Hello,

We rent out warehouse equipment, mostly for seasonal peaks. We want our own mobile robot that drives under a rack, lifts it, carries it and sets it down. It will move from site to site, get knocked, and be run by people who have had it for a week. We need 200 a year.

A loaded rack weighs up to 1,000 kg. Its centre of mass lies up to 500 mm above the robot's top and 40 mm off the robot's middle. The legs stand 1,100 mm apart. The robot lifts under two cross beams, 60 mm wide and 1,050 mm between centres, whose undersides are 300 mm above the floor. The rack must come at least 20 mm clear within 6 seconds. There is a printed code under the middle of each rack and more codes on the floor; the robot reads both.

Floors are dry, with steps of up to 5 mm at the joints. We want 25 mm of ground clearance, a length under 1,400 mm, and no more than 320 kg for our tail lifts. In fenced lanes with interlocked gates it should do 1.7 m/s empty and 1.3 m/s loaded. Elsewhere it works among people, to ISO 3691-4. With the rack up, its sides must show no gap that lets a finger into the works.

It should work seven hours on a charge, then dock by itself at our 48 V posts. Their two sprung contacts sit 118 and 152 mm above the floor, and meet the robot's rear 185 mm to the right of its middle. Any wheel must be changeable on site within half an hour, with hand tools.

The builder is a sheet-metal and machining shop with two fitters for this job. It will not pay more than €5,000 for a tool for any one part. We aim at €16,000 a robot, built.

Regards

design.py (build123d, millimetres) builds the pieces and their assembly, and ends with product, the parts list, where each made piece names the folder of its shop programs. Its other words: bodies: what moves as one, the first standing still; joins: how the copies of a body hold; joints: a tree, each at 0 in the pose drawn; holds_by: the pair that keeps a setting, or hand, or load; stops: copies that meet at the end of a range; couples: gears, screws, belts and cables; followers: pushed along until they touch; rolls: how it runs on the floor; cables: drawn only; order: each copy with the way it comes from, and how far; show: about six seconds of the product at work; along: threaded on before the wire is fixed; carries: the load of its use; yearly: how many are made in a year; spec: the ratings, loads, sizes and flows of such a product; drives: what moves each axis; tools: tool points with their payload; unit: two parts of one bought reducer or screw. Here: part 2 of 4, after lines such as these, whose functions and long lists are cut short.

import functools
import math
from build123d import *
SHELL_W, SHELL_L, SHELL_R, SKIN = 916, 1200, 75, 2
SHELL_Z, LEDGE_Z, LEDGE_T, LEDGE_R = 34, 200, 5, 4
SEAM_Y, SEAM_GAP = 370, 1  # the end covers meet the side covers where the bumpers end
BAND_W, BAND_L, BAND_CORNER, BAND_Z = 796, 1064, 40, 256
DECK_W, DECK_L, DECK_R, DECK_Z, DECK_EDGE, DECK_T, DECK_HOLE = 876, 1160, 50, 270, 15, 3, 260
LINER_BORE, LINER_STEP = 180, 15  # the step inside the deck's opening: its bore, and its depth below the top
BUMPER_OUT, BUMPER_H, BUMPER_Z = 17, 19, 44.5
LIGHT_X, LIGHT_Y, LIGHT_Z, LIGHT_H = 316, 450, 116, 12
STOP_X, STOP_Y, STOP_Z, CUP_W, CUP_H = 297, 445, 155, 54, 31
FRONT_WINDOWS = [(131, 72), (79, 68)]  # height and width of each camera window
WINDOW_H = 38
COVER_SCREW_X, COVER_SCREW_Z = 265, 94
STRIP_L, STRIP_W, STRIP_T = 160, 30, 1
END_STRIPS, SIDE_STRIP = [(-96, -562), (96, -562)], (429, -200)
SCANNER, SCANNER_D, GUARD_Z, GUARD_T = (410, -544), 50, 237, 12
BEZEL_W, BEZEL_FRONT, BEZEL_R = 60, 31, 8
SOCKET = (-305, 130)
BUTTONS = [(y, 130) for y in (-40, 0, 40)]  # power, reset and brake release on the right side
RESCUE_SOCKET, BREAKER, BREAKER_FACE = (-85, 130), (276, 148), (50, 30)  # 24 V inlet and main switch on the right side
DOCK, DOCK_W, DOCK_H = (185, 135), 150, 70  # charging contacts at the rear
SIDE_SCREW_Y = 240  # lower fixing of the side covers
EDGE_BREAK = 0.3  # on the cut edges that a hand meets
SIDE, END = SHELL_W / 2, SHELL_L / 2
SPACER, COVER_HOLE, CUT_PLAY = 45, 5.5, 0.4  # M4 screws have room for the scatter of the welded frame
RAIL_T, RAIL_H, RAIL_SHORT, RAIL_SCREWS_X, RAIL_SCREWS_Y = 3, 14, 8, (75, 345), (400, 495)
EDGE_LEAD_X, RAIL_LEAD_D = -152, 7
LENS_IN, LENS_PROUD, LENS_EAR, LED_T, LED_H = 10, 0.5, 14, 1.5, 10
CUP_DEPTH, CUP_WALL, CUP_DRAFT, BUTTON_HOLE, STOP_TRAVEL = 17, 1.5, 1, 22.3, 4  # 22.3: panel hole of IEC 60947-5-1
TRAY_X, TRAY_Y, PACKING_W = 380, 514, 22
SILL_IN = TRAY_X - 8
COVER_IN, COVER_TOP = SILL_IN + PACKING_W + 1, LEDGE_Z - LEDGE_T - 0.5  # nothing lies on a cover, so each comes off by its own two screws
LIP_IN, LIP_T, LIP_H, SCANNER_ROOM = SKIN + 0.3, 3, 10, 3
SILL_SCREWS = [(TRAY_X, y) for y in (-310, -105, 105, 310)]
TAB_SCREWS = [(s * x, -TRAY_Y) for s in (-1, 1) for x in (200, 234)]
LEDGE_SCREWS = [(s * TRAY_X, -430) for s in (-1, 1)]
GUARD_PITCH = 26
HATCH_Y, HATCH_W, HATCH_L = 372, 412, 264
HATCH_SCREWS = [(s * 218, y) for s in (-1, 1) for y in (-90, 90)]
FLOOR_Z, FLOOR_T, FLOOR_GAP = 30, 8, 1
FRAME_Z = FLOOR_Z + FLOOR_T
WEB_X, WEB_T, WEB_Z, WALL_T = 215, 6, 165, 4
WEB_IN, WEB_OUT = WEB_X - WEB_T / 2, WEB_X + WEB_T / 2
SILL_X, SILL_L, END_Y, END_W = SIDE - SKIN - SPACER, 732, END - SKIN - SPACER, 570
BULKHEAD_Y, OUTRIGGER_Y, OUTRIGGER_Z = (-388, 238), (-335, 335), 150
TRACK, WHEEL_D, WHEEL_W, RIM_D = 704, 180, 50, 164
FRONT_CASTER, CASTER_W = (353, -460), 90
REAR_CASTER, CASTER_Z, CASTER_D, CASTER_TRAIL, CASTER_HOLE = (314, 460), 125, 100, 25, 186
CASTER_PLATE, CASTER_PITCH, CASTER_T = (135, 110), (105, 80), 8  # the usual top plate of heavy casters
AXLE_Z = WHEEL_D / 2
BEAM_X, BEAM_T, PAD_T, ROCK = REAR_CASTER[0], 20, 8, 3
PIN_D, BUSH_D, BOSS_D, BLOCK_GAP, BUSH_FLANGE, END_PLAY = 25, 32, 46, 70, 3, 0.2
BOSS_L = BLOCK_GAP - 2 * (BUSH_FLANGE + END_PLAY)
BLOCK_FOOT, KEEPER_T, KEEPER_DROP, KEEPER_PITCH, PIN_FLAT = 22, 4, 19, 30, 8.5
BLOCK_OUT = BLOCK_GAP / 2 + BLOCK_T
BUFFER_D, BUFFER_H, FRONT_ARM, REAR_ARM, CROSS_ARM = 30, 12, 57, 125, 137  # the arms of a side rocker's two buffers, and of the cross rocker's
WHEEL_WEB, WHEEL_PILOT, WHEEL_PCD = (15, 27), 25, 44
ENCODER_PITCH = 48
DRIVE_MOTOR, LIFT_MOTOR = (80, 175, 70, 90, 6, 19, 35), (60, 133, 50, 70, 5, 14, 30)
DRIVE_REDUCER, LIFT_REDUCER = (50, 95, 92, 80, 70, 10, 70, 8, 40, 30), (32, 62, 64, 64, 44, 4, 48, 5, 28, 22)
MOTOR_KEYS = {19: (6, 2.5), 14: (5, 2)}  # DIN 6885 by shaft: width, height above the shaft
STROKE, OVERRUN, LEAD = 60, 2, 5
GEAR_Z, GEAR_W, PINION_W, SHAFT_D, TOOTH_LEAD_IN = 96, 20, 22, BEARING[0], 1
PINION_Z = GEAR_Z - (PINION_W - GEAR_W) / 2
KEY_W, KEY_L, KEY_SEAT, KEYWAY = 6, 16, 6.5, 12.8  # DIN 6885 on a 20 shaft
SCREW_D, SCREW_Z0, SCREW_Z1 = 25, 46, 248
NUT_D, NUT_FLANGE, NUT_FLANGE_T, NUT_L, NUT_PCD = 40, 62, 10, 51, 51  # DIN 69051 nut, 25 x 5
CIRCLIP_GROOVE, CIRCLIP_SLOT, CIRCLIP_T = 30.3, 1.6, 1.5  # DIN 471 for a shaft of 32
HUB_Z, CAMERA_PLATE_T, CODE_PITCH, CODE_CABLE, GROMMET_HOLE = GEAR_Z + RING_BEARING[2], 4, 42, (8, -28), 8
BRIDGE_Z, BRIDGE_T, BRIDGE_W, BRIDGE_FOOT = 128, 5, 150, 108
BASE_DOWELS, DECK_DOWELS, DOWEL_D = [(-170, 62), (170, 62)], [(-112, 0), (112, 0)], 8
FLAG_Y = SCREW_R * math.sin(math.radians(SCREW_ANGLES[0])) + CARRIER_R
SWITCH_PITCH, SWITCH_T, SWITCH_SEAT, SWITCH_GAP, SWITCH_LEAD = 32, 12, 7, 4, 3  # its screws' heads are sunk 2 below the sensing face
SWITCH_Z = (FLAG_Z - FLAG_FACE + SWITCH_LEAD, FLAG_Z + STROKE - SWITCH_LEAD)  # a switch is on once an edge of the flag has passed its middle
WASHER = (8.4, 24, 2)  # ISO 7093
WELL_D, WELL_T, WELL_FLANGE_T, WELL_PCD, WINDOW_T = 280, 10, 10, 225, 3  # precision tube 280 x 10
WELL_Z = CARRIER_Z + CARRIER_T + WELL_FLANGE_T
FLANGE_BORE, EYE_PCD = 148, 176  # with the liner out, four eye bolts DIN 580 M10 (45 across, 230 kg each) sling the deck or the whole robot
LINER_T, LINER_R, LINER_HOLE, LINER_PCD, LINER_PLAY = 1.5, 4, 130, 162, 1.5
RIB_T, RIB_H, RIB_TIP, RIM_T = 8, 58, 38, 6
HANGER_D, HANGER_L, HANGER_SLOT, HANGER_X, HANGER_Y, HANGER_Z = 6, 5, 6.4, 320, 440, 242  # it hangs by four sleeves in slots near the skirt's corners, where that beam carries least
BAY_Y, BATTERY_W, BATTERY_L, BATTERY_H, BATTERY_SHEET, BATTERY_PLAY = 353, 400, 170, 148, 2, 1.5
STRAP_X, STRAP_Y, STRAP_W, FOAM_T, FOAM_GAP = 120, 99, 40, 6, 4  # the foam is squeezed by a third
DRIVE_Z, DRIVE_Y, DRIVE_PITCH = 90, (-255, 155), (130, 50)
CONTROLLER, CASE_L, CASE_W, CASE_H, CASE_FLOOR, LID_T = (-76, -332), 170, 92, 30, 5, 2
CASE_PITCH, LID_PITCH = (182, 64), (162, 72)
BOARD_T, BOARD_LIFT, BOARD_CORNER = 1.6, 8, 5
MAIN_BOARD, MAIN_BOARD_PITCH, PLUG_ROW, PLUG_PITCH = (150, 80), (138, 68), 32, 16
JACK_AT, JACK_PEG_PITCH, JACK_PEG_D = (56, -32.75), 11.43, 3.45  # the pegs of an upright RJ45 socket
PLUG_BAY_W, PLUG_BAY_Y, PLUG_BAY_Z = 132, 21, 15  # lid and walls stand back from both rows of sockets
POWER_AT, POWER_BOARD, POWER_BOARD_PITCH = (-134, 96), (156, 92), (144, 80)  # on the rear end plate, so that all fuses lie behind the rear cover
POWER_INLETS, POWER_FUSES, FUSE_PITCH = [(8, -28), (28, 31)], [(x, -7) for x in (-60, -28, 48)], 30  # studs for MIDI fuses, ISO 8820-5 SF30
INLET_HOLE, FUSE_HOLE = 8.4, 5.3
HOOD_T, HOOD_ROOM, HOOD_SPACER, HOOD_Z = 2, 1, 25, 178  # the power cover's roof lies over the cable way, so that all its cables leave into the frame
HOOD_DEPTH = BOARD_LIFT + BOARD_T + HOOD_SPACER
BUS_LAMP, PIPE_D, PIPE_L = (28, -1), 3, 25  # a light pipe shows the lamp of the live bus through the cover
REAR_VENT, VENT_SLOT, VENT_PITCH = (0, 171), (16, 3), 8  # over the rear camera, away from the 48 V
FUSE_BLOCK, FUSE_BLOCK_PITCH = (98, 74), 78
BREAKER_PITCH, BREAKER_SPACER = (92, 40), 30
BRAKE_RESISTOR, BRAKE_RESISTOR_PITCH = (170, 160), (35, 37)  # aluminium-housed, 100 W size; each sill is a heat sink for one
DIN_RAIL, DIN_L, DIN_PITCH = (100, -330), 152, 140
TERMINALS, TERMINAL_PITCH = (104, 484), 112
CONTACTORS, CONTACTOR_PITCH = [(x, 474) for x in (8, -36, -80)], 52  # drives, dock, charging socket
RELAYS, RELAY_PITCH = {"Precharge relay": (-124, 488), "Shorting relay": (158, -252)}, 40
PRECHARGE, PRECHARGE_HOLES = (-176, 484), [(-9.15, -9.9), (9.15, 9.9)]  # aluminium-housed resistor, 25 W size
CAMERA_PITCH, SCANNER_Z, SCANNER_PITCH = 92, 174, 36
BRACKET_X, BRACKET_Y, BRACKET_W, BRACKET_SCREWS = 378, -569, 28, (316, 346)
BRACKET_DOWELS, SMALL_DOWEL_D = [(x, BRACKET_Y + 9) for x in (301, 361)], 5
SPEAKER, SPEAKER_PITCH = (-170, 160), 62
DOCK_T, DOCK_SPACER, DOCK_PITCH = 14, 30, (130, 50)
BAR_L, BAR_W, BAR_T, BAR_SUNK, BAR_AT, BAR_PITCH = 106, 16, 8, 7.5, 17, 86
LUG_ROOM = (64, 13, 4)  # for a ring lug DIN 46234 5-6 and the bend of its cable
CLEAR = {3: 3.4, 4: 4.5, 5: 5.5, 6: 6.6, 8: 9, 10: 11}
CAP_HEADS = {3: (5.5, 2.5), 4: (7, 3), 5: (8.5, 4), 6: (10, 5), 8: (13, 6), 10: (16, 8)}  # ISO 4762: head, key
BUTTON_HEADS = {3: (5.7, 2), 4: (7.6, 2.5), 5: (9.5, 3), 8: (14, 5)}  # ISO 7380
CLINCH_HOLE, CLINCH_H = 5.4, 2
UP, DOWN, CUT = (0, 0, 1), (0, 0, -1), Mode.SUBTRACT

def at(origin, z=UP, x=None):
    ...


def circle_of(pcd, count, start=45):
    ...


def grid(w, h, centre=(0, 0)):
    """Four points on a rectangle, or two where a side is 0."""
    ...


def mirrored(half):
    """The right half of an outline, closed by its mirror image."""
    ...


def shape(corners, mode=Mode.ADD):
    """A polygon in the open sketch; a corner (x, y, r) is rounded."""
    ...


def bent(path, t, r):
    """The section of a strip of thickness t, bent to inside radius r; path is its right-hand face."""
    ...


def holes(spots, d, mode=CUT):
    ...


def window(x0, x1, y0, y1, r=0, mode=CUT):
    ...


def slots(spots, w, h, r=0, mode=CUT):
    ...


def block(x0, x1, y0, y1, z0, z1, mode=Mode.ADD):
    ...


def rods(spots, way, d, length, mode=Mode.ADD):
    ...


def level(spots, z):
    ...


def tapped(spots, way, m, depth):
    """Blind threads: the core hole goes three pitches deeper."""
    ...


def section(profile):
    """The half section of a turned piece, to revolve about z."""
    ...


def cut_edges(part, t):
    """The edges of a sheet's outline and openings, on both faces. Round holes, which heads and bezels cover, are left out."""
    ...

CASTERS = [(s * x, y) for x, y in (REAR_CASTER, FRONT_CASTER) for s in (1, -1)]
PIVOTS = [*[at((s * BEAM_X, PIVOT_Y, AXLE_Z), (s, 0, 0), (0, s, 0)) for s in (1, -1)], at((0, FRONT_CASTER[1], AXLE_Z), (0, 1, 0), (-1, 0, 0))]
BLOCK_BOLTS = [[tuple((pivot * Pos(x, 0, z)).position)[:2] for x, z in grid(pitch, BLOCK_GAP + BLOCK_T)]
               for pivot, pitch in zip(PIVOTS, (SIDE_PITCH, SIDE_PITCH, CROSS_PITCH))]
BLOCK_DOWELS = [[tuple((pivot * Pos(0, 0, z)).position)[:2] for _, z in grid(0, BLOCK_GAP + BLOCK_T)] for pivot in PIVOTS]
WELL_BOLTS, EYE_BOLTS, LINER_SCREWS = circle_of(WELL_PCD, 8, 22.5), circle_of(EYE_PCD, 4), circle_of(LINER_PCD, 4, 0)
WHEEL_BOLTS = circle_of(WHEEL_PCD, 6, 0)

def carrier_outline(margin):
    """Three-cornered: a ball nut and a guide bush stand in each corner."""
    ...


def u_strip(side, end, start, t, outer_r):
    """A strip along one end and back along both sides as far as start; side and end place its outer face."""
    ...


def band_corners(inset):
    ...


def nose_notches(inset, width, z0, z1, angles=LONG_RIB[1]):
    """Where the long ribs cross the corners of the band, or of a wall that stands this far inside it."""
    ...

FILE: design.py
def make_deck_well():
    with BuildPart() as well:
        with BuildSketch():
            Circle(WELL_D / 2)
            holes([(0, 0)], WELL_D - 2 * WELL_T)
        extrude(amount=DECK_Z - DECK_T - WELL_Z)
    return well.part


def make_well_flange():
    with BuildPart() as flange:
        with BuildSketch():
            Circle(WELL_D / 2 + 8)
            holes([(0, 0)], FLANGE_BORE)
            holes(WELL_BOLTS, CLEAR[10])
            holes(EYE_BOLTS, 10)
            holes(LINER_SCREWS, 4)
            holes(DECK_DOWELS, DOWEL_D + 0.2)
        extrude(amount=WELL_FLANGE_T)
    return flange.part


LINER = [(LINER_HOLE / 2, 0), (LINER_BORE / 2 + LINER_T, 0), *[(r, DECK_Z - LINER_STEP - LINER_T - WELL_Z) for r in (LINER_BORE / 2 + LINER_T, DECK_HOLE / 2 - LINER_PLAY)]]


def make_well_liner():
    """Its brim covers the deck's bolts, and its floor carries the rack camera's window."""
    with BuildPart() as liner:
        with BuildSketch(Plane.XZ):
            shape(bent(LINER, LINER_T, LINER_R))
        revolve(axis=Axis.Z)
        rods(level(LINER_SCREWS, 0), UP, CLEAR[4], LINER_T, CUT)
    return liner.part


def make_well_window():  # keeps dirt off the gears and the rack camera
    with BuildPart() as pane:
        with BuildSketch():
            Circle(LINER_HOLE / 2 + 7)
        extrude(amount=WINDOW_T)
    return pane.part


# ======== Shell. Both ends are drawn facing -y; the rear is turned half round
STOP_PLACES = [at((-STOP_X, -END, STOP_Z), (0, -1, 0), (1, 0, 0)), at((SIDE, -STOP_Y, STOP_Z), (1, 0, 0), (0, 1, 0))]
RAIL_PLACES = [*[at((s * x, -END, BUMPER_Z), (0, -1, 0)) for s in (-1, 1) for x in RAIL_SCREWS_X],
               *[at((s * SIDE, -y, BUMPER_Z), (s, 0, 0)) for s in (-1, 1) for y in RAIL_SCREWS_Y]]
COVER_START = SEAM_Y + SEAM_GAP / 2


def end_cover(brushed, openings, vents=()):
    with BuildPart() as cover:
        extrude(Pos(0, 0, SHELL_Z) * u_strip(SIDE, END, COVER_START, SKIN, SHELL_R), COVER_TOP - SHELL_Z)
        for s in (-1, 1):  # the corner lights
            block(s * LIGHT_X, s * SHELL_W, -SHELL_L, -LIGHT_Y, LIGHT_Z - LIGHT_H / 2 - CUT_PLAY, LIGHT_Z + LIGHT_H / 2 + CUT_PLAY, CUT)
        for place in STOP_PLACES:
            with BuildSketch(Plane(place)):
                SlotOverall(CUP_W + 2 * CUT_PLAY, CUP_H + 2 * CUT_PLAY)
            extrude(amount=-SKIN, mode=CUT)
        with BuildSketch(Plane.XZ.offset(END)):
            holes(grid(2 * COVER_SCREW_X, 0, (0, COVER_SCREW_Z)), COVER_HOLE, Mode.ADD)
            for x, z, w, h in openings:
                window(x - w / 2, x + w / 2, z - h / 2, z + h / 2, 1.5, Mode.ADD)
            for vent in vents:
                with Locations(vent), GridLocations(VENT_PITCH, 0, 11, 1):
                    SlotOverall(*VENT_SLOT, rotation=90)
        extrude(amount=-SKIN, mode=CUT)
        with Locations(*RAIL_PLACES):
            Cylinder(CLINCH_HOLE / 2, 2 * SKIN, mode=CUT)
        rods([(EDGE_LEAD_X, -END, BUMPER_Z)], (0, 1, 0), 8, SKIN, CUT)  # the safety edge's lead
        if brushed:
            chamfer(cut_edges(cover.part, SKIN), EDGE_BREAK)
    return cover.part


def make_front_cover(brushed=True):
    return end_cover(brushed, [(0, z, w, WINDOW_H) for z, w in FRONT_WINDOWS])


def make_rear_cover(brushed=True):
    return end_cover(brushed, [(0, *FRONT_WINDOWS[0], WINDOW_H), (*DOCK, DOCK_W - 10, DOCK_H - 8)], [REAR_VENT])


LEDGE_OUTLINE = [(-SIDE, -COVER_START), (-SIDE, -END, SHELL_R), (SIDE, -END, SHELL_R), (SIDE, -COVER_START)]


def make_end_ledge():
    with BuildPart() as ledge:
        with BuildSketch():
            shape([*LEDGE_OUTLINE, *mirrored([(TRAY_X - 10, -COVER_START), (TRAY_X - 10, 13 - TRAY_Y, 40)])])
        extrude(amount=LEDGE_T)
        top = ledge.edges().group_by(Axis.Z)[-1]
        fillet([e for e in top if abs(e.center().X) > SIDE - SHELL_R / 2 and e.center().Y < -COVER_START - 1 or e.center().Y < 1 - END], LEDGE_R)
        with BuildSketch():
            holes([SCANNER], SCANNER_D + 2 * SCANNER_ROOM, Mode.ADD)
            holes(TAB_SCREWS, COVER_HOLE, Mode.ADD)
            holes(LEDGE_SCREWS, 4, Mode.ADD)
            with Locations(*END_STRIPS):
                RectangleRounded(STRIP_L - 12, STRIP_W - 10, 3)
        extrude(amount=LEDGE_T, mode=CUT)
    return ledge.part


def make_ledge_lip():  # stiffens the ledge, and backs the end cover's upper edge
    with BuildPart() as lip:
        extrude(u_strip(SIDE - LIP_IN, END - LIP_IN, COVER_START, LIP_T, SHELL_R - LIP_IN), LIP_H)
    return lip.part


def side_cover(brushed, s, buttons, switches=()):
    """s: 1 left, -1 right."""
    path = [(0, SHELL_Z), (0, LEDGE_Z), (s * (COVER_IN - SIDE), LEDGE_Z)][::s]
    with BuildPart() as cover:
        with BuildSketch(Plane.XZ):
            shape(bent(path, SKIN, LEDGE_R - SKIN))
        extrude(amount=SEAM_Y - SEAM_GAP / 2, both=True)
        rods([(0, y, z) for y, z in buttons], (-s, 0, 0), BUTTON_HOLE, SKIN, CUT)
        rods([(0, y, COVER_SCREW_Z) for y in (-SIDE_SCREW_Y, SIDE_SCREW_Y)], (-s, 0, 0), COVER_HOLE, SKIN, CUT)
        if switches:
            with BuildSketch(Plane.YZ):
                slots(switches, BREAKER_FACE[0] + 4, BREAKER_FACE[1] + 4, 3, Mode.ADD)
            extrude(amount=-s * SKIN, mode=CUT)
        with BuildSketch(Plane.XY.offset(LEDGE_Z)):
            with Locations((s * (SIDE_STRIP[0] - SIDE), SIDE_STRIP[1])):
                RectangleRounded(STRIP_W - 10, STRIP_L - 12, 3)
        extrude(amount=-SKIN, mode=CUT)
        if brushed:
            chamfer(cut_edges(cover.part, SKIN), EDGE_BREAK)
    return cover.part


def make_left_cover(brushed=True):
    return side_cover(brushed, 1, [SOCKET])


def make_right_cover(brushed=True):
    return side_cover(brushed, -1, [*BUTTONS, RESCUE_SOCKET], [BREAKER])


def make_tray_packing():  # lies between sill and tray, beside the side cover's flange
    with BuildPart() as packing:
        with BuildSketch():
            window(0, PACKING_W, -SILL_L / 2, SILL_L / 2, 2, Mode.ADD)
            holes([(x - SILL_IN, y) for x, y in SILL_SCREWS], COVER_HOLE)
        extrude(amount=SKIN)
    return packing.part


GUARD_PLACE = at(((BAND_W - BAND_CORNER) / 2, -(BAND_L - BAND_CORNER) / 2, GUARD_Z), UP, (1, -1, 0))
GUARD_REACH = (Vector(*SCANNER, GUARD_Z) - GUARD_PLACE.position).length
GUARD_SCREWS = [GUARD_PLACE * at((-SKIN, y, GUARD_T / 2), (-1, 0, 0)) for _, y in grid(0, GUARD_PITCH)]
ENDS = [Location(), Rot(0, 0, 180)]


def make_top_tray():
    """Closes the frame; its upturned sides are the dark band under the deck."""
    corners, height = [Vector(*c) for c in band_corners(2 * SKIN)], BAND_Z - LEDGE_Z
    with BuildPart() as tray:
        with BuildSketch():
            shape(band_corners(2 * SKIN))
            add(carrier_outline(7), mode=CUT)
            window(-20, 20, FLAG_Y, FLAG_Y + 12, 3)
            slots(grid(0, 2 * HATCH_Y), HATCH_W, HATCH_L, 8)  # over the controls in front, over battery and contactors behind
            holes([(s * x, s * y) for s in (1, -1) for x, y in SILL_SCREWS + TAB_SCREWS + LEDGE_SCREWS], COVER_HOLE)
            holes([(x, y + s * HATCH_Y) for s in (1, -1) for x, y in HATCH_SCREWS], CLINCH_HOLE)
        extrude(amount=SKIN)
        for a, b in zip(corners, corners[1:] + corners[:1]):
            along = (b - a).normalized()
            across = Plane((a + b) / 2, x_dir=(along.Y, -along.X, 0), z_dir=-along)
            with BuildSketch(across):
                shape(bent([(-1, 0), (2 * SKIN, 0), (2 * SKIN, 3 * SKIN)], SKIN, SKIN))
            extrude(amount=(b - a).length / 2 - 1.5, both=True)  # relieved at the corners
            with BuildSketch(across):
                window(SKIN, 2 * SKIN, 3 * SKIN, height, mode=Mode.ADD)
            extrude(amount=(b - a).length / 2 + 0.6, both=True)
        with Locations(*[Pos(0, 0, -LEDGE_Z) * end * screw for end in ENDS for screw in GUARD_SCREWS]):
            Cylinder(CLEAR[4] / 2, 2 * SKIN, mode=CUT)
        nose_notches(SKIN / 2, RIB_T + 8, DECK_Z - DECK_EDGE - OVERRUN - 3 - LEDGE_Z, height)
    return tray.part


def make_service_hatch():
    with BuildPart() as hatch:
        with BuildSketch():
            RectangleRounded(HATCH_W + 44, HATCH_L + 10, 10)
            holes(HATCH_SCREWS, COVER_HOLE)
            holes(grid(120, 0), 22)  # finger holes
        extrude(amount=SKIN)
    return hatch.part


def make_scanner_guard():
    reach, r = GUARD_REACH, SCANNER_D / 2 + 1
    with BuildPart() as guard:
        with BuildSketch():
            shape([(0, -r), (reach + r, -r, r), (reach + r, r, r), (0, r)])
        extrude(amount=GUARD_T)
        tapped([(0, y, GUARD_T / 2) for _, y in grid(0, GUARD_PITCH)], (1, 0, 0), 4, 10)
    return guard.part


def make_scanner_bezel():
    """Bonded on the ledge round the scanner, wherever that stands in the ledge's wider hole."""
    front, half = GUARD_REACH + BEZEL_FRONT, BEZEL_W / 2
    with BuildPart() as bezel:
        with BuildSketch():
            shape([(0, -half), (front, -half, BEZEL_R), (front, half, BEZEL_R), (0, half)])
            holes([(GUARD_REACH, 0)], SCANNER_D + 1)
        extrude(amount=STRIP_T)
    return bezel.part


def make_scanner_bracket():
    x, y, h = SCANNER[0] - BRACKET_X, SCANNER[1] - BRACKET_Y, SCANNER_Z - FRAME_Z
    with BuildPart() as bracket:
        with BuildSketch(Plane.XZ):
            shape(bent([(BRACKET_DOWELS[0][0] - 9 - BRACKET_X, 0), (WALL_T / 2, 0), (WALL_T / 2, h - WALL_T), (12, h - WALL_T)], WALL_T, WALL_T))
        extrude(amount=BRACKET_W / 2, both=True)
        with BuildSketch(Plane.XY.offset(h - WALL_T)):
            shape([(12, -BRACKET_W / 2), (x - 8, -BRACKET_W / 2, 5), (x + 26, y - 13, 12), (x + 26, y + 26, 22), (12, y + 26, 10)])
            holes([(x, y)], 22)
            holes(grid(0, SCANNER_PITCH, (x, y)), CLEAR[3])
        extrude(amount=WALL_T)
        with BuildSketch():
            holes([(screw - BRACKET_X, 0) for screw in BRACKET_SCREWS], CLEAR[5], Mode.ADD)
            for a, b in BRACKET_DOWELS:  # the notches are pushed home on two dowels, which set the scanner's heading
                slots([(a - BRACKET_X, b - BRACKET_Y + (BRACKET_W - SMALL_DOWEL_D) / 2)], SMALL_DOWEL_D + 0.3, BRACKET_W, 1, Mode.ADD)
        extrude(amount=WALL_T, mode=CUT)
    return bracket.part


def make_bumper_rail():
    with BuildPart() as rail:
        extrude(u_strip(SIDE + RAIL_T, END + RAIL_T, COVER_START + RAIL_SHORT, RAIL_T, SHELL_R + RAIL_T), RAIL_H / 2, both=True)
        with Locations(*[Pos(0, 0, -BUMPER_Z) * place for place in RAIL_PLACES]):
            Cylinder(CLEAR[4] / 2, 2 * RAIL_T, mode=CUT)
        rods([(EDGE_LEAD_X, -END, 0)], (0, -1, 0), RAIL_LEAD_D, RAIL_T, CUT)
    return rail.part


LENS_X, LENS_Y = LIGHT_X + CUT_PLAY - SIDE, END - LIGHT_Y - CUT_PLAY


def make_light_lens():
    """For the front left corner, from the corner of the shell's outline. Its ears are bonded inside the cover."""
    x0, y1, bevel, deep = LENS_X - LENS_EAR, LENS_Y + LENS_EAR, SKIN + LENS_PROUD, SKIN + LENS_IN
    with BuildPart() as lens:
        with BuildSketch():
            shape([(x0, SKIN), (LENS_X, SKIN), (LENS_X + bevel, -LENS_PROUD), (LENS_PROUD, -LENS_PROUD, SHELL_R + LENS_PROUD), (LENS_PROUD, LENS_Y - bevel),
                   (-SKIN, LENS_Y), (-SKIN, y1), (-deep, y1, 2), (-deep, deep, SHELL_R - deep), (x0, deep, 2)])
        extrude(amount=LIGHT_H / 2, both=True)
    return lens.part


def make_camera_pane():
    with BuildPart() as pane:
        with BuildSketch():
            RectangleRounded(86, WINDOW_H + 11, 3)
            holes([(0, 0)], 15)
            slots(grid(42, 0), 12, 14, 2)
        extrude(amount=SKIN)
    return pane.part


def make_antenna_window():
    with BuildPart() as strip:
        with BuildSketch():
            RectangleRounded(STRIP_L, STRIP_W, 3)
        extrude(amount=STRIP_T)
    return strip.part


def make_vent_strip():
    with BuildPart() as strip:
        with BuildSketch():
            RectangleRounded(STRIP_L, STRIP_W, 3)
            with GridLocations(VENT_PITCH, 0, 18, 1):  # slots
                SlotOverall(*VENT_SLOT, rotation=90, mode=CUT)
        extrude(amount=STRIP_T)
    return strip.part


CUP_RIM, CUP_FLOOR = 1.2, CUP_WALL - CUP_DEPTH


def cup_body(inset, z0, z1, draft=CUP_DRAFT):
    """The cup's oval between two heights, narrowing toward its floor."""
    with BuildPart() as body:
        for z in (z0, z1):
            with BuildSketch(Plane.XY.offset(z)):
                less = 2 * (inset - z * math.tan(math.radians(draft)))
                SlotOverall(CUP_W - less, CUP_H - less)
        loft(ruled=True)
    return body.part


def make_stop_cup():
    with BuildPart() as cup:
        add(cup_body(0, -CUP_DEPTH, 0))
        add(cup_body(-CUP_WALL, 0, CUP_RIM, -CUP_DRAFT))
        add(cup_body(CUP_WALL, CUP_FLOOR, CUP_RIM), mode=CUT)
        fillet(cup.edges().filter_by_position(Axis.Z, CUP_FLOOR - 0.01, CUP_FLOOR + 0.01), 0.6)
        rods([(0, 0, 0)], DOWN, BUTTON_HOLE, CUP_DEPTH, CUT)
    return cup.part


# ======== Made parts of the electrics
def make_battery_tray():
    half, wall = BATTERY_W / 2 + BATTERY_PLAY + BATTERY_SHEET, 30
    with BuildPart() as tray:
        with BuildSketch(Plane.XZ):
            shape(bent([(-half, wall), (-half, 0), (half, 0), (half, wall)], BATTERY_SHEET, BATTERY_SHEET))
        extrude(amount=BATTERY_L / 2, both=True)
        with BuildSketch():
            for x in (-STRAP_X, STRAP_X):
                window(x - 22, x + 22, -STRAP_Y - 8, STRAP_Y + 8, 4, Mode.ADD)
        extrude(amount=BATTERY_SHEET)
        rods(level(grid(2 * STRAP_X, 2 * STRAP_Y), 0), UP, CLEAR[6], BATTERY_SHEET, CUT)
    return tray.part


def make_battery_strap():
    t, leg = BATTERY_SHEET, BATTERY_L / 2 + BATTERY_PLAY + BATTERY_SHEET
    with BuildPart() as strap:
        with BuildSketch(Plane.YZ):
            shape(bent(mirrored([(STRAP_Y + 8, t), (leg, t), (leg, BATTERY_H + FOAM_GAP + t)]), t, t))
        extrude(amount=STRAP_W / 2, both=True)
        rods(level(grid(0, 2 * STRAP_Y), 0), UP, CLEAR[6], t, CUT)
    return strap.part


CASE_POCKET = (MAIN_BOARD[0] + 4, MAIN_BOARD[1] + 4, 7)
CASE_EAR = 12

def make_controller_case():
    with BuildPart() as case:
        Box(CASE_L, CASE_W, CASE_H, align=(Align.CENTER, Align.CENTER, Align.MIN))
        Box(CASE_L + 2 * CASE_EAR, CASE_W, CASE_FLOOR, align=(Align.CENTER, Align.CENTER, Align.MIN))
        with BuildSketch(Plane.XY.offset(CASE_FLOOR)):
            RectangleRounded(*CASE_POCKET)
        extrude(amount=CASE_H, mode=CUT)
        block(-PLUG_BAY_W / 2, PLUG_BAY_W / 2, -CASE_W, CASE_W, PLUG_BAY_Z, CASE_H, CUT)
        rods(level(grid(*CASE_PITCH), 0), UP, CLEAR[5], CASE_FLOOR, CUT)
        rods(level(grid(*MAIN_BOARD_PITCH), 0), UP, 3, CASE_FLOOR, CUT)
        tapped(level(grid(*LID_PITCH), CASE_H), DOWN, 3, 8)
    return case.part


def make_controller_lid():
    with BuildPart() as lid:
        with BuildSketch():
            RectangleRounded(CASE_L, CASE_W, 2)
            holes(grid(*LID_PITCH), CLEAR[3])
            slots(grid(0, CASE_W), PLUG_BAY_W, CASE_W - 2 * PLUG_BAY_Y, 4)
        extrude(amount=LID_T)
    return lid.part


def circuit_board(size, pitch, bores):
    with BuildPart() as board:
        with BuildSketch():
            RectangleRounded(*size, BOARD_CORNER)
            holes(grid(*pitch), 3.2)
            for d, spots in bores.items():
                holes(spots, d)
        extrude(amount=BOARD_T)
    return board.part


def make_controller_board():
    return circuit_board(MAIN_BOARD, MAIN_BOARD_PITCH, {JACK_PEG_D: grid(JACK_PEG_PITCH, 0, JACK_AT)})


def make_power_board():
    return circuit_board(POWER_BOARD, POWER_BOARD_PITCH, {INLET_HOLE: POWER_INLETS, FUSE_HOLE: [p for fuse in POWER_FUSES for p in grid(0, FUSE_PITCH, fuse)]})


def make_power_cover():
    """Shuts the power board in against the end plate, on all sides."""
    half, low, high = POWER_BOARD[0] / 2 + HOOD_ROOM + HOOD_T, -POWER_BOARD[1] / 2 - HOOD_ROOM - HOOD_T, HOOD_Z - POWER_AT[1]
    with BuildPart() as cover:
        with BuildSketch():
            window(-half, half, low, high, BOARD_CORNER + HOOD_T, Mode.ADD)
        extrude(amount=HOOD_DEPTH + HOOD_T)
        chamfer(cover.edges().group_by(Axis.Z)[-1], 0.5)
        with BuildSketch():
            window(HOOD_T - half, half - HOOD_T, low + HOOD_T, high - HOOD_T, BOARD_CORNER, Mode.ADD)
        extrude(amount=HOOD_DEPTH, mode=CUT)
        rods(level(grid(*POWER_BOARD_PITCH), HOOD_DEPTH), UP, CLEAR[3] + 0.2, HOOD_T, CUT)
        rods([(*BUS_LAMP, HOOD_DEPTH)], UP, PIPE_D, HOOD_T, CUT)
    return cover.part


BAR_POCKET, DOCK_SUNK, DOCK_HEAD_D = (BAR_L + 0.4, BAR_W + 0.4, 3.5), 4, 9


def make_contact_block():
    with BuildPart() as dock:
        with BuildSketch():
            Rectangle(DOCK_W, DOCK_H)
            holes(grid(*DOCK_PITCH), CLEAR[4])
            holes(grid(BAR_PITCH, 2 * BAR_AT), CLEAR[5])
            slots(grid(0, 2 * BAR_AT), *LUG_ROOM)  # each cable's lug lies flat on the back of its bar
        extrude(amount=DOCK_T)
        with BuildSketch(Plane.XY.offset(DOCK_T)):
            with Locations(*grid(0, 2 * BAR_AT)):
                RectangleRounded(*BAR_POCKET)
        extrude(amount=-BAR_SUNK, mode=CUT)
        rods(level(grid(*DOCK_PITCH), DOCK_T), DOWN, DOCK_HEAD_D, DOCK_SUNK, CUT)
    return dock.part


def make_contact_bar():
    with BuildPart() as bar:
        with BuildSketch():
            RectangleRounded(BAR_L, BAR_W, 4)
            holes([*grid(BAR_PITCH, 0), (0, 0)], 5)
        extrude(amount=BAR_T)
    return bar.part


# ======== Bought parts
def make_cap_screw(m, length):
    head, key = CAP_HEADS[m]
    with BuildPart() as screw:
        revolve(section([(0, -length), (m / 2, -length, min(0.12 * m, 0.6)), (m / 2, 0), (head / 2, 0), (head / 2, m, 0.08 * m), (0, m)]), Axis.Z)
        with BuildSketch(Plane.XY.offset(m)):
            RegularPolygon(key / 2, 6, major_radius=False)
        extrude(amount=-0.55 * m, mode=CUT)
    return screw.part


def make_button_screw(m, length):
    (head, key), high = BUTTON_HEADS[m], 0.55 * m
    with BuildPart() as screw:
        revolve(section([(0, -length), (m / 2, -length, min(0.12 * m, 0.6)), (m / 2, 0), (head / 2, 0), (head / 2, 0.15 * high), (0.43 * head, 0.47 * high),
                         (0.62 * key, high), (0, high)]), Axis.Z)
        with BuildSketch(Plane.XY.offset(high)):
            RegularPolygon(key / 2, 6, major_radius=False)
        extrude(amount=-0.6 * high, mode=CUT)
    return screw.part


def make_dowel(d, length):
    with BuildPart() as dowel:
        revolve(section([(0, 0), (d / 2, 0, d / 10), (d / 2, length, d / 10), (0, length)]), Axis.Z)
    return dowel.part


def make_washer():
    bore, outside, t = WASHER
    with BuildPart() as washer:
        with BuildSketch():
            Circle(outside / 2)
            holes([(0, 0)], bore)
        extrude(amount=t)
    return washer.part


def make_hanger_sleeve():
    with BuildPart() as sleeve:
        with BuildSketch():
            Circle(HANGER_D / 2)
            holes([(0, 0)], 4.2)
        extrude(amount=HANGER_L)
    return sleeve.part


def make_light_pipe():
    with BuildPart() as pipe:
        rods([(0, 0, 0)], UP, PIPE_D + 1, 1)
        rods([(0, 0, 0)], DOWN, PIPE_D, PIPE_L)
    return pipe.part


def make_circlip():
    lugs = grid(7, 0, (0, CIRCLIP_GROOVE / 2 + 2.7))
    with BuildPart() as clip:
        with BuildSketch():
            holes([(0, -0.9)], CIRCLIP_GROOVE + 5.4, Mode.ADD)
            holes(lugs, 5.6, Mode.ADD)
            holes([(0, 0)], CIRCLIP_GROOVE)
            holes(lugs, 2.5)
            window(-1, 1, 0, BUSH_D)
        extrude(amount=CIRCLIP_T)
    return clip.part


def make_pad(length, width, t):
    """Soft, and drawn at its free thickness below the face that it sticks to."""
    with BuildPart() as pad:
        Box(length, width, t, align=(Align.CENTER, Align.CENTER, Align.MAX))
    return pad.part


def make_clinch_nut():
    with BuildPart() as nut:
        revolve(section([(2, -0.9), (CLINCH_HOLE / 2, -0.9), (CLINCH_HOLE / 2, 0), (3.95, 0), (3.95, CLINCH_H), (2, CLINCH_H)]), Axis.Z)
    return nut.part


def make_spacer(m, length):
    """Hexagon spacer: a stud below, a thread in the top."""
    with BuildPart() as spacer:
        with BuildSketch():
            RegularPolygon((1.5 * m + 1) / 2, 6, major_radius=False)
        extrude(amount=length)
        rods([(0, 0, 0)], DOWN, m, m + 2)
        rods([(0, 0, length)], DOWN, m, min(3 * m, length - 2), CUT)
    return spacer.part


def make_key():
    with BuildPart() as key:
        with BuildSketch(Plane.YZ.offset(KEY_SEAT)):
            SlotOverall(KEY_L, KEY_W, rotation=90)
        extrude(amount=KEY_W)
    return key.part


def make_inner_ring(bore, outside, width):
    r = bore / 2 + (outside - bore) * 0.16
    with BuildPart() as ring:
        revolve(section([(bore / 2, 0, 0.5), (r, 0), (r, width), (bore / 2, width, 0.5)]), Axis.Z)
    return ring.part


def make_outer_ring(bore, outside, width):
    """With its balls and seals, which stand back from both faces."""
    seal, r = bore / 2 + (outside - bore) * 0.16 + 0.1, outside / 2 - (outside - bore) * 0.16
    with BuildPart() as ring:
        revolve(section([(seal, 0.4), (r, 0.4), (r, 0), (outside / 2, 0, 0.5), (outside / 2, width, 0.5), (r, width), (r, width - 0.4), (seal, width - 0.4)]), Axis.Z)
    return ring.part


def make_locknut():
    with BuildPart() as nut:
        revolve(section([(SHAFT_D / 2, -6), (16, -6), (16, -1.5), (13, 0), (SHAFT_D / 2, 0)]), Axis.Z)
        with PolarLocations(16, 4):
            Box(4, 4, 14, mode=CUT)
    return nut.part


def make_ball_screw():
    shoulder, top = PINION_Z + PINION_W - SCREW_Z0, SCREW_Z1 - SCREW_Z0
    with BuildPart() as screw:
        revolve(section([(0, 0), (SHAFT_D / 2, 0, 0.8), (SHAFT_D / 2, shoulder), (SCREW_D / 2, shoulder), (SCREW_D / 2, top, 1.5), (0, top)]), Axis.Z)  # ball track left plain
        with Locations((0, 0, GEAR_Z + GEAR_W / 2 - SCREW_Z0)):
            add(make_key(), mode=CUT)
    return screw.part


def make_ball_nut():
    r, top = SCREW_D / 2 + 0.03, NUT_L - NUT_FLANGE_T
    with BuildPart() as nut:
        revolve(section([(r, -NUT_FLANGE_T), (NUT_FLANGE / 2, -NUT_FLANGE_T, 0.5), (NUT_FLANGE / 2, 0), (NUT_D / 2, 0), (NUT_D / 2, top, 1), (r, top)]), Axis.Z)
        rods(level(circle_of(NUT_PCD, 4), 0), DOWN, 6, NUT_FLANGE_T, CUT)
    return nut.part


def make_motor(flange, length, spigot, pcd, bolt, shaft, _):
    """Servo with brake and encoder. The shaft points along z, and both plugs along x."""
    notch = flange - 2 * pcd / math.sqrt(8) + CAP_HEADS[bolt][0] + 3
    with BuildPart() as motor:
        with BuildSketch():
            RectangleRounded(flange, flange, 4)
        extrude(amount=-length)
        with BuildSketch(Plane.XY.offset(-8)):
            with Locations(*grid(flange, flange)):
                RectangleRounded(notch, notch, 5)
        extrude(amount=-length, mode=CUT)
        rods([(0, 0, 0)], UP, spigot, 3)
        for z in (14, 50):
            block(flange / 2, flange / 2 + 13, -11, 11, z - length - 10, z - length + 12)
        if flange == DRIVE_MOTOR[0]:  # an angled M23 power socket, which looks along the motor
            rods([(flange / 2 + 18, 0, 38 - length)], UP, 24, 46)
        rods(level(circle_of(pcd, 4), 0), DOWN, CLEAR[bolt], 8, CUT)
        rods([(0, 0, 3)], DOWN, shaft + 0.1, length - 20, CUT)
        rods([(0, 0, -20)], DOWN, flange / 2 + 1, length / 2, CUT)
    return motor.part


def make_rotor(flange, length, spigot, pcd, bolt, shaft, out):
    with BuildPart() as rotor:
        revolve(section([(0, 24 - length), (shaft / 2, 24 - length), (shaft / 2, -19.9 - length / 2), (flange / 4, -19.9 - length / 2), (flange / 4, -20.1),
                         (shaft / 2, -20.1), (shaft / 2, out, 1), (0, out)]), Axis.Z)
        block(0, shaft / 2 + MOTOR_KEYS[shaft][1], -MOTOR_KEYS[shaft][0] / 2, MOTOR_KEYS[shaft][0] / 2, 8, out - 3)
    return rotor.part


def reducer_taps(reducer, motor):
    """The reducer's threads as (size, mouths, direction, depth): for its own bolts, and for the motor's."""
    _, nose, _, depth, _, _, square, bolt = reducer[:8]
    return [(bolt, level(grid(square, square), 0), DOWN, 2 * bolt + 2), (motor[4], [(nose, y, z - depth / 2) for y, z in circle_of(motor[3], 4)], (-1, 0, 0), 14)]


def make_reducer(reducer, motor):
    """The output points along z; the motor bolts on at +x."""
    tail, nose, width, depth, spigot, spigot_l, _, _, journal, sleeve = reducer
    with BuildPart() as housing:
        block(-tail, nose, -width / 2, width / 2, -depth, 0)
        fillet(housing.edges().filter_by(Axis.Z).group_by(Axis.X)[0], tail / 5)
        rods([(0, 0, 0)], UP, spigot, spigot_l)
        rods([(0, 0, spigot_l)], DOWN, journal + 0.1, depth + spigot_l - 6, CUT)
        rods([(0, 0, -8)], DOWN, journal + 8.2, 10, CUT)
        rods([(nose, 0, -depth / 2)], (-1, 0, 0), motor[2], 3.5, CUT)
        rods([(nose, 0, -depth / 2)], (-1, 0, 0), sleeve + 0.1, nose, CUT)
        rods([(nose - 16, 0, -depth / 2)], (-1, 0, 0), sleeve + 8.2, 10, CUT)
        for m, mouths, way, deep in reducer_taps(reducer, motor):
            rods(mouths, way, m, deep, CUT)
        if reducer == DRIVE_REDUCER:
            rods([(0, 0, -depth)], UP, 12, 6, CUT)
            rods(level(grid(ENCODER_PITCH, 0), -depth), UP, 4, 10, CUT)
    return housing.part


def make_reducer_input(reducer, motor):
    """Drawn on the motor's flange."""
    r, end, shaft = reducer[9] / 2, reducer[1] - reducer[8] / 2 - 0.5, motor[5]
    with BuildPart() as sleeve:
        revolve(section([(shaft / 2, 4, 0.5), (r, 4), (r, 16.1), (r + 4, 16.1), (r + 4, 25.9), (r, 25.9), (r, end), (0, end), (0, motor[6] + 1), (shaft / 2, motor[6] + 1)]), Axis.Z)
        block(0, shaft / 2 + MOTOR_KEYS[shaft][1] + 0.3, -MOTOR_KEYS[shaft][0] / 2, MOTOR_KEYS[shaft][0] / 2, 4, motor[6], CUT)
    return sleeve.part


def output_journal(reducer):
    """The profile of an output shaft inside its housing."""
    r, back = reducer[8] / 2, 6.5 - reducer[3]
    return [(r, back), (r, -17.9), (r + 4, -17.9), (r + 4, -8.1), (r, -8.1)]


FLANGE_OUT = TRACK / 2 - WHEEL_W / 2 + WHEEL_WEB[0] - BEAM_X + BEAM_T / 2


def make_wheel_flange():
    inside, magnet, face = output_journal(DRIVE_REDUCER), -DRIVE_REDUCER[3] - 1, DRIVE_REDUCER[5] + 1
    with BuildPart() as output:
        revolve(section([(0, magnet), (5, magnet), (5, inside[0][1]), *inside, (inside[0][0], face), (30, face), (30, FLANGE_OUT, 0.5),
                         (WHEEL_PILOT / 2 - 0.02, FLANGE_OUT), (WHEEL_PILOT / 2 - 0.02, FLANGE_OUT + 6, 0.8), (0, FLANGE_OUT + 6)]), Axis.Z)
        rods(level(WHEEL_BOLTS, FLANGE_OUT), DOWN, 8, 16, CUT)
    return output.part


def make_lift_output():
    inside, shoulder, end = output_journal(LIFT_REDUCER), BRIDGE_Z - GEAR_Z - GEAR_W, BRIDGE_Z - GEAR_Z - 0.2
    with BuildPart() as output:
        revolve(section([(0, inside[0][1]), *inside, (inside[0][0], shoulder), (SHAFT_D / 2, shoulder), (SHAFT_D / 2, end, 0.8), (0, end)]), Axis.Z)
        with Locations((0, 0, shoulder + GEAR_W / 2)):
            add(make_key(), mode=CUT)
        rods([(0, 0, end)], DOWN, 8, 15, CUT)
    return output.part


def make_wheel_encoder():
    with BuildPart() as encoder:
        with BuildSketch():
            SlotOverall(ENCODER_PITCH + 10, 14)
            holes(grid(ENCODER_PITCH, 0), CLEAR[4])
        extrude(amount=3)
        rods([(0, 0, 0)], UP, 36, 15)
        rods([(0, 0, 0)], UP, 14, 2, CUT)
    return encoder.part


def make_caster_plate():
    with BuildPart() as plate:
        with BuildSketch():
            RectangleRounded(*CASTER_PLATE, 10)
            holes(grid(*CASTER_PITCH), CLEAR[8])
        extrude(amount=-CASTER_T)
        rods([(0, 0, 0)], DOWN, 76, 17)
        revolve(section([(0, -17), (15.05, -17), (15.05, -10), (25.1, -10), (25.1, -4), (0, -4)]), Axis.Z, mode=CUT)
    return plate.part


def make_caster_fork():
    axle = CASTER_D / 2 - CASTER_Z
    with BuildPart() as fork:
        revolve(section([(0, -23), (33, -23, 1), (33, -17.05), (15, -17.05), (15, -9.95), (25, -9.95), (25, -4.05), (0, -4.05)]), Axis.Z)
        with BuildSketch(Plane.YZ):
            shape([(-28, -23), (CASTER_TRAIL - 10, axle - 16, 14), (CASTER_TRAIL + 20, axle - 16, 14), (30, -23)])
            holes([(CASTER_TRAIL, axle)], 15.1)
        extrude(amount=10, both=True)
    return fork.part


def make_caster_wheels():
    r, out = CASTER_D / 2, CASTER_W / 2
    half = [(7.5, 10.1), (r, 10.1, 2.5), (r, out, 2.5), (r - 12, out), (r - 14, out - 4), (12, out - 4), (12, out), (0, out)]
    with BuildPart() as wheels:
        revolve(section([*half, *[(c[0], -c[1], *c[2:]) for c in reversed(half)]]), Axis.Z)
    return wheels.part


def make_buffer():
    with BuildPart() as buffer:
        Cylinder(BUFFER_D / 2, BUFFER_H, align=(Align.CENTER, Align.CENTER, Align.MIN))
        rods([(0, 0, 0)], DOWN, 8, FLOOR_T)
    return buffer.part


def make_grommet():
    r, lip, t = GROMMET_HOLE / 2, 1, CAMERA_PLATE_T
    with BuildPart() as grommet:
        revolve(section([(2, -lip), (r + lip, -lip, 0.6), (r + lip, 0), (r, 0), (r, t), (r + lip, t), (r + lip, t + lip, 0.6), (2, t + lip)]), Axis.Z)
    return grommet.part


def make_battery():
    with BuildPart() as battery:
        Box(BATTERY_W, BATTERY_L, BATTERY_H, align=(Align.CENTER, Align.CENTER, Align.MIN))
        chamfer(battery.edges(), 2.5)
        for x in (-172, 172):  # hand grips
            block(x - 12, x + 12, -48, 48, BATTERY_H - 22, BATTERY_H, CUT)
        block(28, 76, BATTERY_L / 2, BATTERY_L / 2 + 18, 104, 132)  # power socket
        rods([(-30, BATTERY_L / 2, 118)], (0, 1, 0), 15, 12)  # CAN socket
    return battery.part


def web_unit(sockets):
    """A case on a flange, with sockets (from, to) along its top."""
    with BuildPart() as unit:
        with BuildSketch():
            RectangleRounded(DRIVE_PITCH[0] + 12, 70, 3)
            holes(grid(*DRIVE_PITCH), CLEAR[4])
        extrude(amount=3)
        block(-58, 58, -35, 35, 3, 34)
        for k in range(-4, 5):
            block(12 * k - 3, 12 * k + 3, -35, 30, 31, 34, CUT)
        for x0, x1 in sockets:
            block(x0, x1, 35, 42, 8, 28)
    return unit.part


def make_servo_drive():
    return web_unit([(-54, -30), (-26, 4), (8, 28), (32, 54)])


def make_converter():
    return web_unit([(-54, -30), (-24, 0)])


def make_din_rail():
    with BuildPart() as rail:  # top-hat rail 35 x 7.5, EN 60715
        with BuildSketch(Plane.YZ):
            shape(bent(mirrored([(-17.5, 6.5), (-13.5, 6.5), (-13.5, 0)]), 1, 0.8))
        extrude(amount=DIN_L / 2, both=True)
        rods(level(grid(DIN_PITCH, 0), 0), UP, CLEAR[5], 1, CUT)
    return rail.part


def make_rail_unit(width, length, shoulder, top, poles):
    """Clips on the rail. Its terminals lie on the two shoulders."""
    with BuildPart() as unit:
        with BuildSketch(Plane.YZ):
            shape(mirrored([(17.5, 7.5), (17.5, 6.5), (16.9, 6.5), (17.6, 4), (length / 2, 4), (length / 2, shoulder), (length / 2 - 16, shoulder), (length / 2 - 16, top, 2)]))
        extrude(amount=width / 2, both=True)
        for k in range(1, poles):
            block(width * (k / poles - 0.5) - 0.3, width * (k / poles - 0.5) + 0.3, -length, length, shoulder - 3, top, CUT)
    return unit.part


def make_breaker():
    """Its flange stands on spacers, its handle looks out through the cover, and its four booted studs inward."""
    face = SPACER - BREAKER_SPACER
    with BuildPart() as breaker:
        with BuildSketch():
            RectangleRounded(BREAKER_PITCH[0] + 12, BREAKER_PITCH[1] + 12, 4)
            holes(grid(*BREAKER_PITCH), CLEAR[4])
        extrude(amount=3)
        with BuildSketch():
            RectangleRounded(*BREAKER_FACE, 2)
        extrude(amount=face)
        block(-32, 32, -22, 22, -42, 0)
        rods(level(grid(32, 24), -42), DOWN, 14, 8)
        block(-17, 17, 2, 10, face, face + 10)  # the handle, with a hole for a padlock; it is drawn fixed
        rods([(0, 2, face + 5)], (0, 1, 0), 6, 8, CUT)
    return breaker.part


def flanged_unit(length, width, height, pitch, m):
    """A case between two ears."""
    with BuildPart() as unit:
        with BuildSketch():
            SlotOverall(pitch + 2.5 * m, 3 * m)
            holes(grid(pitch, 0), CLEAR[m])
        extrude(amount=4)
        with BuildSketch():
            RectangleRounded(length, width, 3)
        extrude(amount=height)
    return unit.part


def make_fuse_block():
    return flanged_unit(64, 46, 28, FUSE_BLOCK_PITCH, 4)


def make_precharge_relay():
    return flanged_unit(28, 28, 26, RELAY_PITCH, 3)


def make_shorting_relay():
    return flanged_unit(28, 28, 40, RELAY_PITCH, 3)


def make_power_terminals():
    with BuildPart() as terminals:
        add(flanged_unit(96, 44, 14, TERMINAL_PITCH, 5))
        with Locations((0, 0, 14)), GridLocations(24, 24, 4, 2):  # a plus and a minus bar, each with four booted studs
            Cylinder(8, 18, align=(Align.CENTER, Align.CENTER, Align.MIN))
    return terminals.part


def make_braking_resistor():
    with BuildPart() as resistor:
        with BuildSketch():
            Rectangle(66, 48)
            holes(grid(*BRAKE_RESISTOR_PITCH), CLEAR[4])
        extrude(amount=4)
        block(-33, 33, -13.5, 13.5, 0, 26)
    return resistor.part


def make_contactor():
    with BuildPart() as contactor:
        with BuildSketch():
            SlotOverall(CONTACTOR_PITCH + 12, 16, rotation=90)
            holes(grid(0, CONTACTOR_PITCH), CLEAR[5])
        extrude(amount=4)
        rods([(0, 0, 0)], UP, 39, 50)
        rods(level(grid(0, 20), 50), UP, 11, 9)
    return contactor.part


def make_precharge_resistor():
    with BuildPart() as resistor:
        with BuildSketch():
            for x, y in PRECHARGE_HOLES:
                window(0, math.copysign(13.5, x), 0, math.copysign(14, y), mode=Mode.ADD)
            holes(PRECHARGE_HOLES, 3.2)
        extrude(amount=2)
        block(-13.5, 13.5, -7, 7, 0, 14.5)
        block(-25, 25, -1, 1, 4, 10)  # solder lugs
    return resistor.part


def make_limit_switch():
    with BuildPart() as switch:
        with BuildSketch():
            RectangleRounded(SWITCH_PITCH + 12, 26, 2)
            holes(grid(SWITCH_PITCH, 0), CLEAR[3])
        extrude(amount=SWITCH_T)
        rods(level(grid(SWITCH_PITCH, 0), SWITCH_SEAT), UP, CAP_HEADS[3][0] + 1, SWITCH_T, CUT)
    return switch.part


def make_depth_camera():
    with BuildPart() as camera:
        with BuildSketch():
            RectangleRounded(CAMERA_PITCH + 12, 20, 3)
            holes(grid(CAMERA_PITCH, 0), CLEAR[4])
        extrude(amount=4)
        with BuildSketch():
            RectangleRounded(80, 44, 5)
        extrude(amount=40)
        rods([(0, 0, 40)], UP, 13, 2)
        for x, _ in grid(42, 0):  # infrared emitters
            block(x - 5, x + 5, -6, 6, 40, 41.5)
    return camera.part


def make_code_camera():
    with BuildPart() as camera:
        with BuildSketch():
            SlotOverall(CODE_PITCH + 9, 10)
            holes(grid(CODE_PITCH, 0), CLEAR[3])
        extrude(amount=4)
        with BuildSketch():
            RectangleRounded(32, 32, 6)
        extrude(amount=30)
        revolve(section([(0, 30), (15, 30), (15, 42), (10, 42), (8, 38), (0, 38)]), Axis.Z)  # lens in its ring light
    return camera.part


def make_scanner():
    r, base, top = SCANNER_D / 2, LEDGE_Z + 5 - SCANNER_Z, GUARD_Z - 2 - SCANNER_Z
    with BuildPart() as scanner:
        revolve(section([(0, 0), (r, 0, 1), (r, base, 1.5), (17, base), (17.5, top - 3), (19, top - 3), (19, top), (0, top)]), Axis.Z)
        rods(level(grid(0, SCANNER_PITCH), 0), UP, 3, 7, CUT)
    return scanner.part


def make_stop_switch():
    with BuildPart() as switch:
        revolve(section([(0, -19), (10.5, -19, 1), (10.5, -13), (11, -13), (11, 0), (13, 0), (13, 5), (6.05, 5), (6.05, -2), (8.1, -2), (8.1, -4 - STOP_TRAVEL), (0, -4 - STOP_TRAVEL)]), Axis.Z)
    return switch.part


def make_stop_button():
    under, top = 6 + STOP_TRAVEL, 6 - CUP_FLOOR
    with BuildPart() as button:
        with BuildSketch(Plane.XZ):
            shape([(0, -4), (8, -4), (8, -2), (6, -2), (6, under), (12.5, under, 1), (12.5, top - 1.5, 3), (6, top, 10), (0, top)])
        revolve(axis=Axis.Z)
    return button.part


def make_panel_nut():
    with BuildPart() as nut:
        with BuildSketch():
            RegularPolygon(13, 8, major_radius=False, rotation=22.5)
            holes([(0, 0)], 22)
        extrude(amount=-5)
    return nut.part


def make_push_button():
    with BuildPart() as button:
        revolve(section([(0, -32), (10, -32), (10, -13), (11, -13), (11, 0), (12.5, 0), (12.5, 2, 1), (9.5, 2), (9.5, 1), (9, 1), (9, 2), (0, 2)]), Axis.Z)  # its cap is drawn fixed
    return button.part


def make_socket():
    with BuildPart() as socket:
        with BuildSketch():
            RectangleRounded(36, 52, 4)
        extrude(amount=3)
        block(-18, 18, 17, 18, 2, 3, CUT)  # the fold of its flap, which is drawn shut
        revolve(section([(0, -28), (10, -28), (10, -13), (11, -13), (11, 0), (0, 0)]), Axis.Z)
    return socket.part


def make_speaker():
    with BuildPart() as speaker:
        with BuildSketch():
            SlotOverall(SPEAKER_PITCH + 12, 14)
            holes(grid(SPEAKER_PITCH, 0), CLEAR[4])
        extrude(amount=3)
        revolve(section([(0, 0), (25, 0), (25, 24, 1), (21, 24), (6, 17), (0, 19)]), Axis.Z)
    return speaker.part


def make_antenna():
    with BuildPart() as antenna:
        Box(100, 12, 1.5, align=(Align.CENTER, Align.CENTER, Align.MAX))
    return antenna.part


def make_led_strip():
    deep = SKIN + LENS_IN
    with BuildPart() as strip:
        with BuildSketch():
            shape(bent([(LENS_X, deep), (-deep, deep), (-deep, LENS_Y)], LED_T, SHELL_R - deep - LED_T))
        extrude(amount=LED_H / 2, both=True)
    return strip.part


def make_safety_edge():
    """A D section, hollow at the back for the rail and its screw heads."""
    with BuildPart() as edge:
        with BuildLine() as path:
            FilletPolyline(*[c[:2] for c in LEDGE_OUTLINE], radius=SHELL_R)
        with BuildSketch(Plane((-SIDE, -COVER_START, 0), x_dir=(0, 0, 1), z_dir=(0, -1, 0))):
            shape(mirrored([(4.5, RAIL_T + 3), (4.5, RAIL_T), (RAIL_H / 2, RAIL_T), (RAIL_H / 2, 0), (BUMPER_H / 2, 0), (BUMPER_H / 2, BUMPER_OUT, 7)]))
        sweep(path=path.wire())
    return edge.part


# ======== Where each copy goes, how it is joined, and in which order
PLACES, JOINS, BODIES = {}, [], {"frame": []}
X, Y = (1, 0, 0), (0, 1, 0)


def place(piece, *spots, body="frame"):
    """Adds copies of a piece, and gives their names."""
    have = PLACES.setdefault(piece, [])
    names = [f"{piece}-{len(have) + k + 1}" for k in range(len(spots))]
    have += spots
    BODIES.setdefault(body, []).extend(names)
    return names


def spread(frame, spots, z=0):
    return [frame * Pos(x, y, z) for x, y in spots]


def under(frame, spots, z=0):
    """As spread, upside down."""
    return [spot * Rot(180, 0, 0) for spot in spread(frame, spots, z)]


def join(copies, others, how):
    JOINS.extend([a, b, how] for a in copies for b in others)


def heading(frame, way=UP):
    return [round(v, 6) + 0 for v in (frame * Pos(*way)).position - frame.position]


def put(copies, travel=200, way=UP):
    """Steps that bring each copy from the way given in its own coordinates."""
    steps = {}
    for copy in copies:
        piece, _, number = copy.rpartition("-")
        steps.setdefault(tuple(heading(PLACES[piece][int(number) - 1], way)), []).append(copy)
    return [{"put": some, "from": list(whence), "travel": travel} for whence, some in steps.items()]


def screwed(size, spots, body="frame", clear=8):
    return put(place(size, *spots, body=body), int(size.rpartition("x")[2]) + clear)


def together(copies, way=UP, travel=200):
    return [{"put": copies, "from": list(way), "travel": travel}]


def group(name, steps, way=UP, travel=260):
    return [{"group": name, "steps": steps}, *together(["@" + name], way, travel)]


FRAME = Pos(0, 0, FRAME_Z)
FLOOR = place("Floor", Pos(0, 0, FLOOR_Z))


def weld_frame():
    webs = place("Main web", *[at((s * WEB_X, 0, 0), X, Y) for s in (1, -1)])
    bulkheads = place("Bulkhead", *[at((0, y, 0), (0, -1, 0), X) for y in BULKHEAD_Y])
    outriggers = {s: place("Outrigger", *[at((0, y, 0), (0, -s, 0), (s, 0, 0)) for y in OUTRIGGER_Y]) for s in (1, -1)}
    sills = place("Sill", *[end * Pos(SILL_X, 0, 0) for end in ENDS])
    plates = place("End plate", *[end * Pos(0, -END_Y, 0) for end in ENDS])
    gussets = place("Gusset", *[at((0, BULKHEAD_Y[1], 0), (0, -s, 0), (s, 0, 0)) for s in (1, -1)])
    join(webs + bulkheads + outriggers[1] + outriggers[-1] + gussets + sills + plates, FLOOR, "weld")  # MAG fillets
    join(bulkheads + plates, webs, "weld")
    for s, web, sill, gusset in zip((1, -1), webs, sills, gussets):
        join([*outriggers[s], gusset], [web, sill], "weld")
    return [{"put": FLOOR}, *put(webs, way=Y), *put(bulkheads, way=Y), *put(outriggers[1] + outriggers[-1] + gussets, way=Y), *put(sills, 60, X), *put(plates, 60, (0, -1, 0))]


def floor_dowels(piece, spots):
    dowels = place(piece, *spread(Location(), spots, FLOOR_Z))
    join(dowels, FLOOR, "press")
    return put(dowels, 30)


def weld_rocker(beam, pivot, casters, body):
    boss = place("Pivot boss", pivot, body=body)
    pads = place("Caster pad", *spread(Location(), [CASTERS[k] for k in casters], CASTER_Z), body=body)
    bushes = place("Pivot bush", *spread(pivot, [(0, 0)], BOSS_L / 2), *under(pivot, [(0, 0)], -BOSS_L / 2), body=body)
    join(boss + pads, beam, "weld")
    join(bushes, boss, "press")
    steps = [{"put": beam}, *put(boss, 70), *put(pads, 40, DOWN), *put(bushes, 40)]
    for k in casters:
        top, n = Pos(*CASTERS[k], CASTER_Z), k + 1
        caster = [*place("Caster plate", top, body=body), *place("Caster fork", top, body=f"caster {n} fork"),
                  *place("Caster wheels", top * at((0, CASTER_TRAIL, CASTER_D / 2 - CASTER_Z), X), body=f"caster {n} wheels")]
        steps += [*together(caster, DOWN, 60), *screwed("Screw M8x16", under(top, grid(*CASTER_PITCH), -CASTER_T), body)]  # a caster comes off from below, with all covers on
    return steps


def hang_rocker(name, steps, k, block="Pivot block"):
    pivot = PIVOTS[k]
    pin = place("Pivot pin", pivot)
    blocks = place(block, pivot * Pos(0, 0, BLOCK_GAP / 2), pivot * Rot(0, 180, 0) * Pos(0, 0, BLOCK_GAP / 2))
    keeper = place("Keeper", pivot * Pos(0, 0, BLOCK_OUT))
    steps = [*steps, *put(pin, 130), *put(blocks, 40), *put(keeper, 20, (0, -1, 0)),
             *screwed("Screw M5x12", spread(pivot, grid(KEEPER_PITCH, 0, (0, -KEEPER_DROP)), BLOCK_OUT + KEEPER_T))]
    return [*floor_dowels("Dowel", BLOCK_DOWELS[k]), *group(name, steps), *screwed("Screw M8x30", spread(FRAME, BLOCK_BOLTS[k], BLOCK_FOOT))]


def motor_place(reducer, sizes, plugs):
    """The motor's flange on the reducer's nose; plugs is the way that they point."""
    return at((reducer * Pos(sizes[1], 0, -sizes[3] / 2)).position, heading(reducer, (-1, 0, 0)), plugs)


def side_rocker(side, s, k):
    body = f"{side} rocker"
    reducer = at((s * (BEAM_X - BEAM_T / 2), 0, AXLE_Z), (s, 0, 0), (0, -1, 0))
    motor, wheel = motor_place(reducer, DRIVE_REDUCER, UP), at((s * (TRACK - WHEEL_W) / 2, 0, AXLE_Z), (s, 0, 0), (0, -1, 0))
    steps = weld_rocker(place("Side beam", at((s * BEAM_X, 0, 0), X, Y), body=body), PIVOTS[k], [k], body)
    sleeve, rotor = place("Drive reducer input", motor, body=f"{side} rotor"), place("Drive motor rotor", motor, body=f"{side} rotor")
    hub, tyre = place("Wheel hub", wheel, body=f"{side} wheel"), place("Tyre", wheel, body=f"{side} wheel")
    join(tyre, hub, "overmould")  # polyurethane, cast onto the blasted and primed rim
    steps += together([*place("Drive reducer", reducer, body=body), *sleeve, *place("Drive reducer output", reducer, body=f"{side} wheel")], (-s, 0, 0), 70)
    steps += screwed("Screw M8x35", spread(reducer, grid(DRIVE_REDUCER[6], DRIVE_REDUCER[6]), BEAM_T), body)
    steps += together([*place("Drive motor", motor, body=body), *rotor], (0, -1, 0), 60)
    steps += screwed("Screw M6x20", under(motor, circle_of(DRIVE_MOTOR[3], 4), -8), body)
    steps += group(f"{side} wheel", [{"put": hub}, {"put": tyre, "in_place": "poured"}], (s, 0, 0), 60)
    steps += screwed("Screw M8x25", spread(wheel, WHEEL_BOLTS, WHEEL_WEB[1]), f"{side} wheel")
    encoder = reducer * Pos(0, 0, -DRIVE_REDUCER[3]) * Rot(180, 0, 0)
    return [*hang_rocker(body, steps, k), *put(place("Wheel encoder", encoder, body=body), 40),
            *screwed("Screw M4x10", spread(encoder, grid(ENCODER_PITCH, 0), 3), body, 60)]


def cross_rocker():
    beam = place("Cross beam", at((0, FRONT_CASTER[1], 0), (0, -1, 0), X), body="cross rocker")
    return hang_rocker("cross rocker", weld_rocker(beam, PIVOTS[2], [2, 3], "cross rocker"), 2, "Wide pivot block")


def fit_drives():
    left, right = ([at((s * WEB_IN, y, DRIVE_Z), (-s, 0, 0), (0, -s, 0)) for y in DRIVE_Y] for s in (1, -1))
    switches = [at((0, BULKHEAD_Y[1] - WEB_T / 2, z), (0, -1, 0), X) for z in SWITCH_Z]
    return [*put(place("Servo drive", left[1], right[1], left[0]), 40), *put(place("Converter", right[0]), 40),
            *screwed("Screw M4x10", [p for unit in left + right for p in spread(unit, grid(*DRIVE_PITCH), 3)]),
            *put(place("Limit switch", *switches), 30), *screwed("Screw M3x12", [p for switch in switches for p in spread(switch, grid(SWITCH_PITCH, 0), SWITCH_SEAT)])]
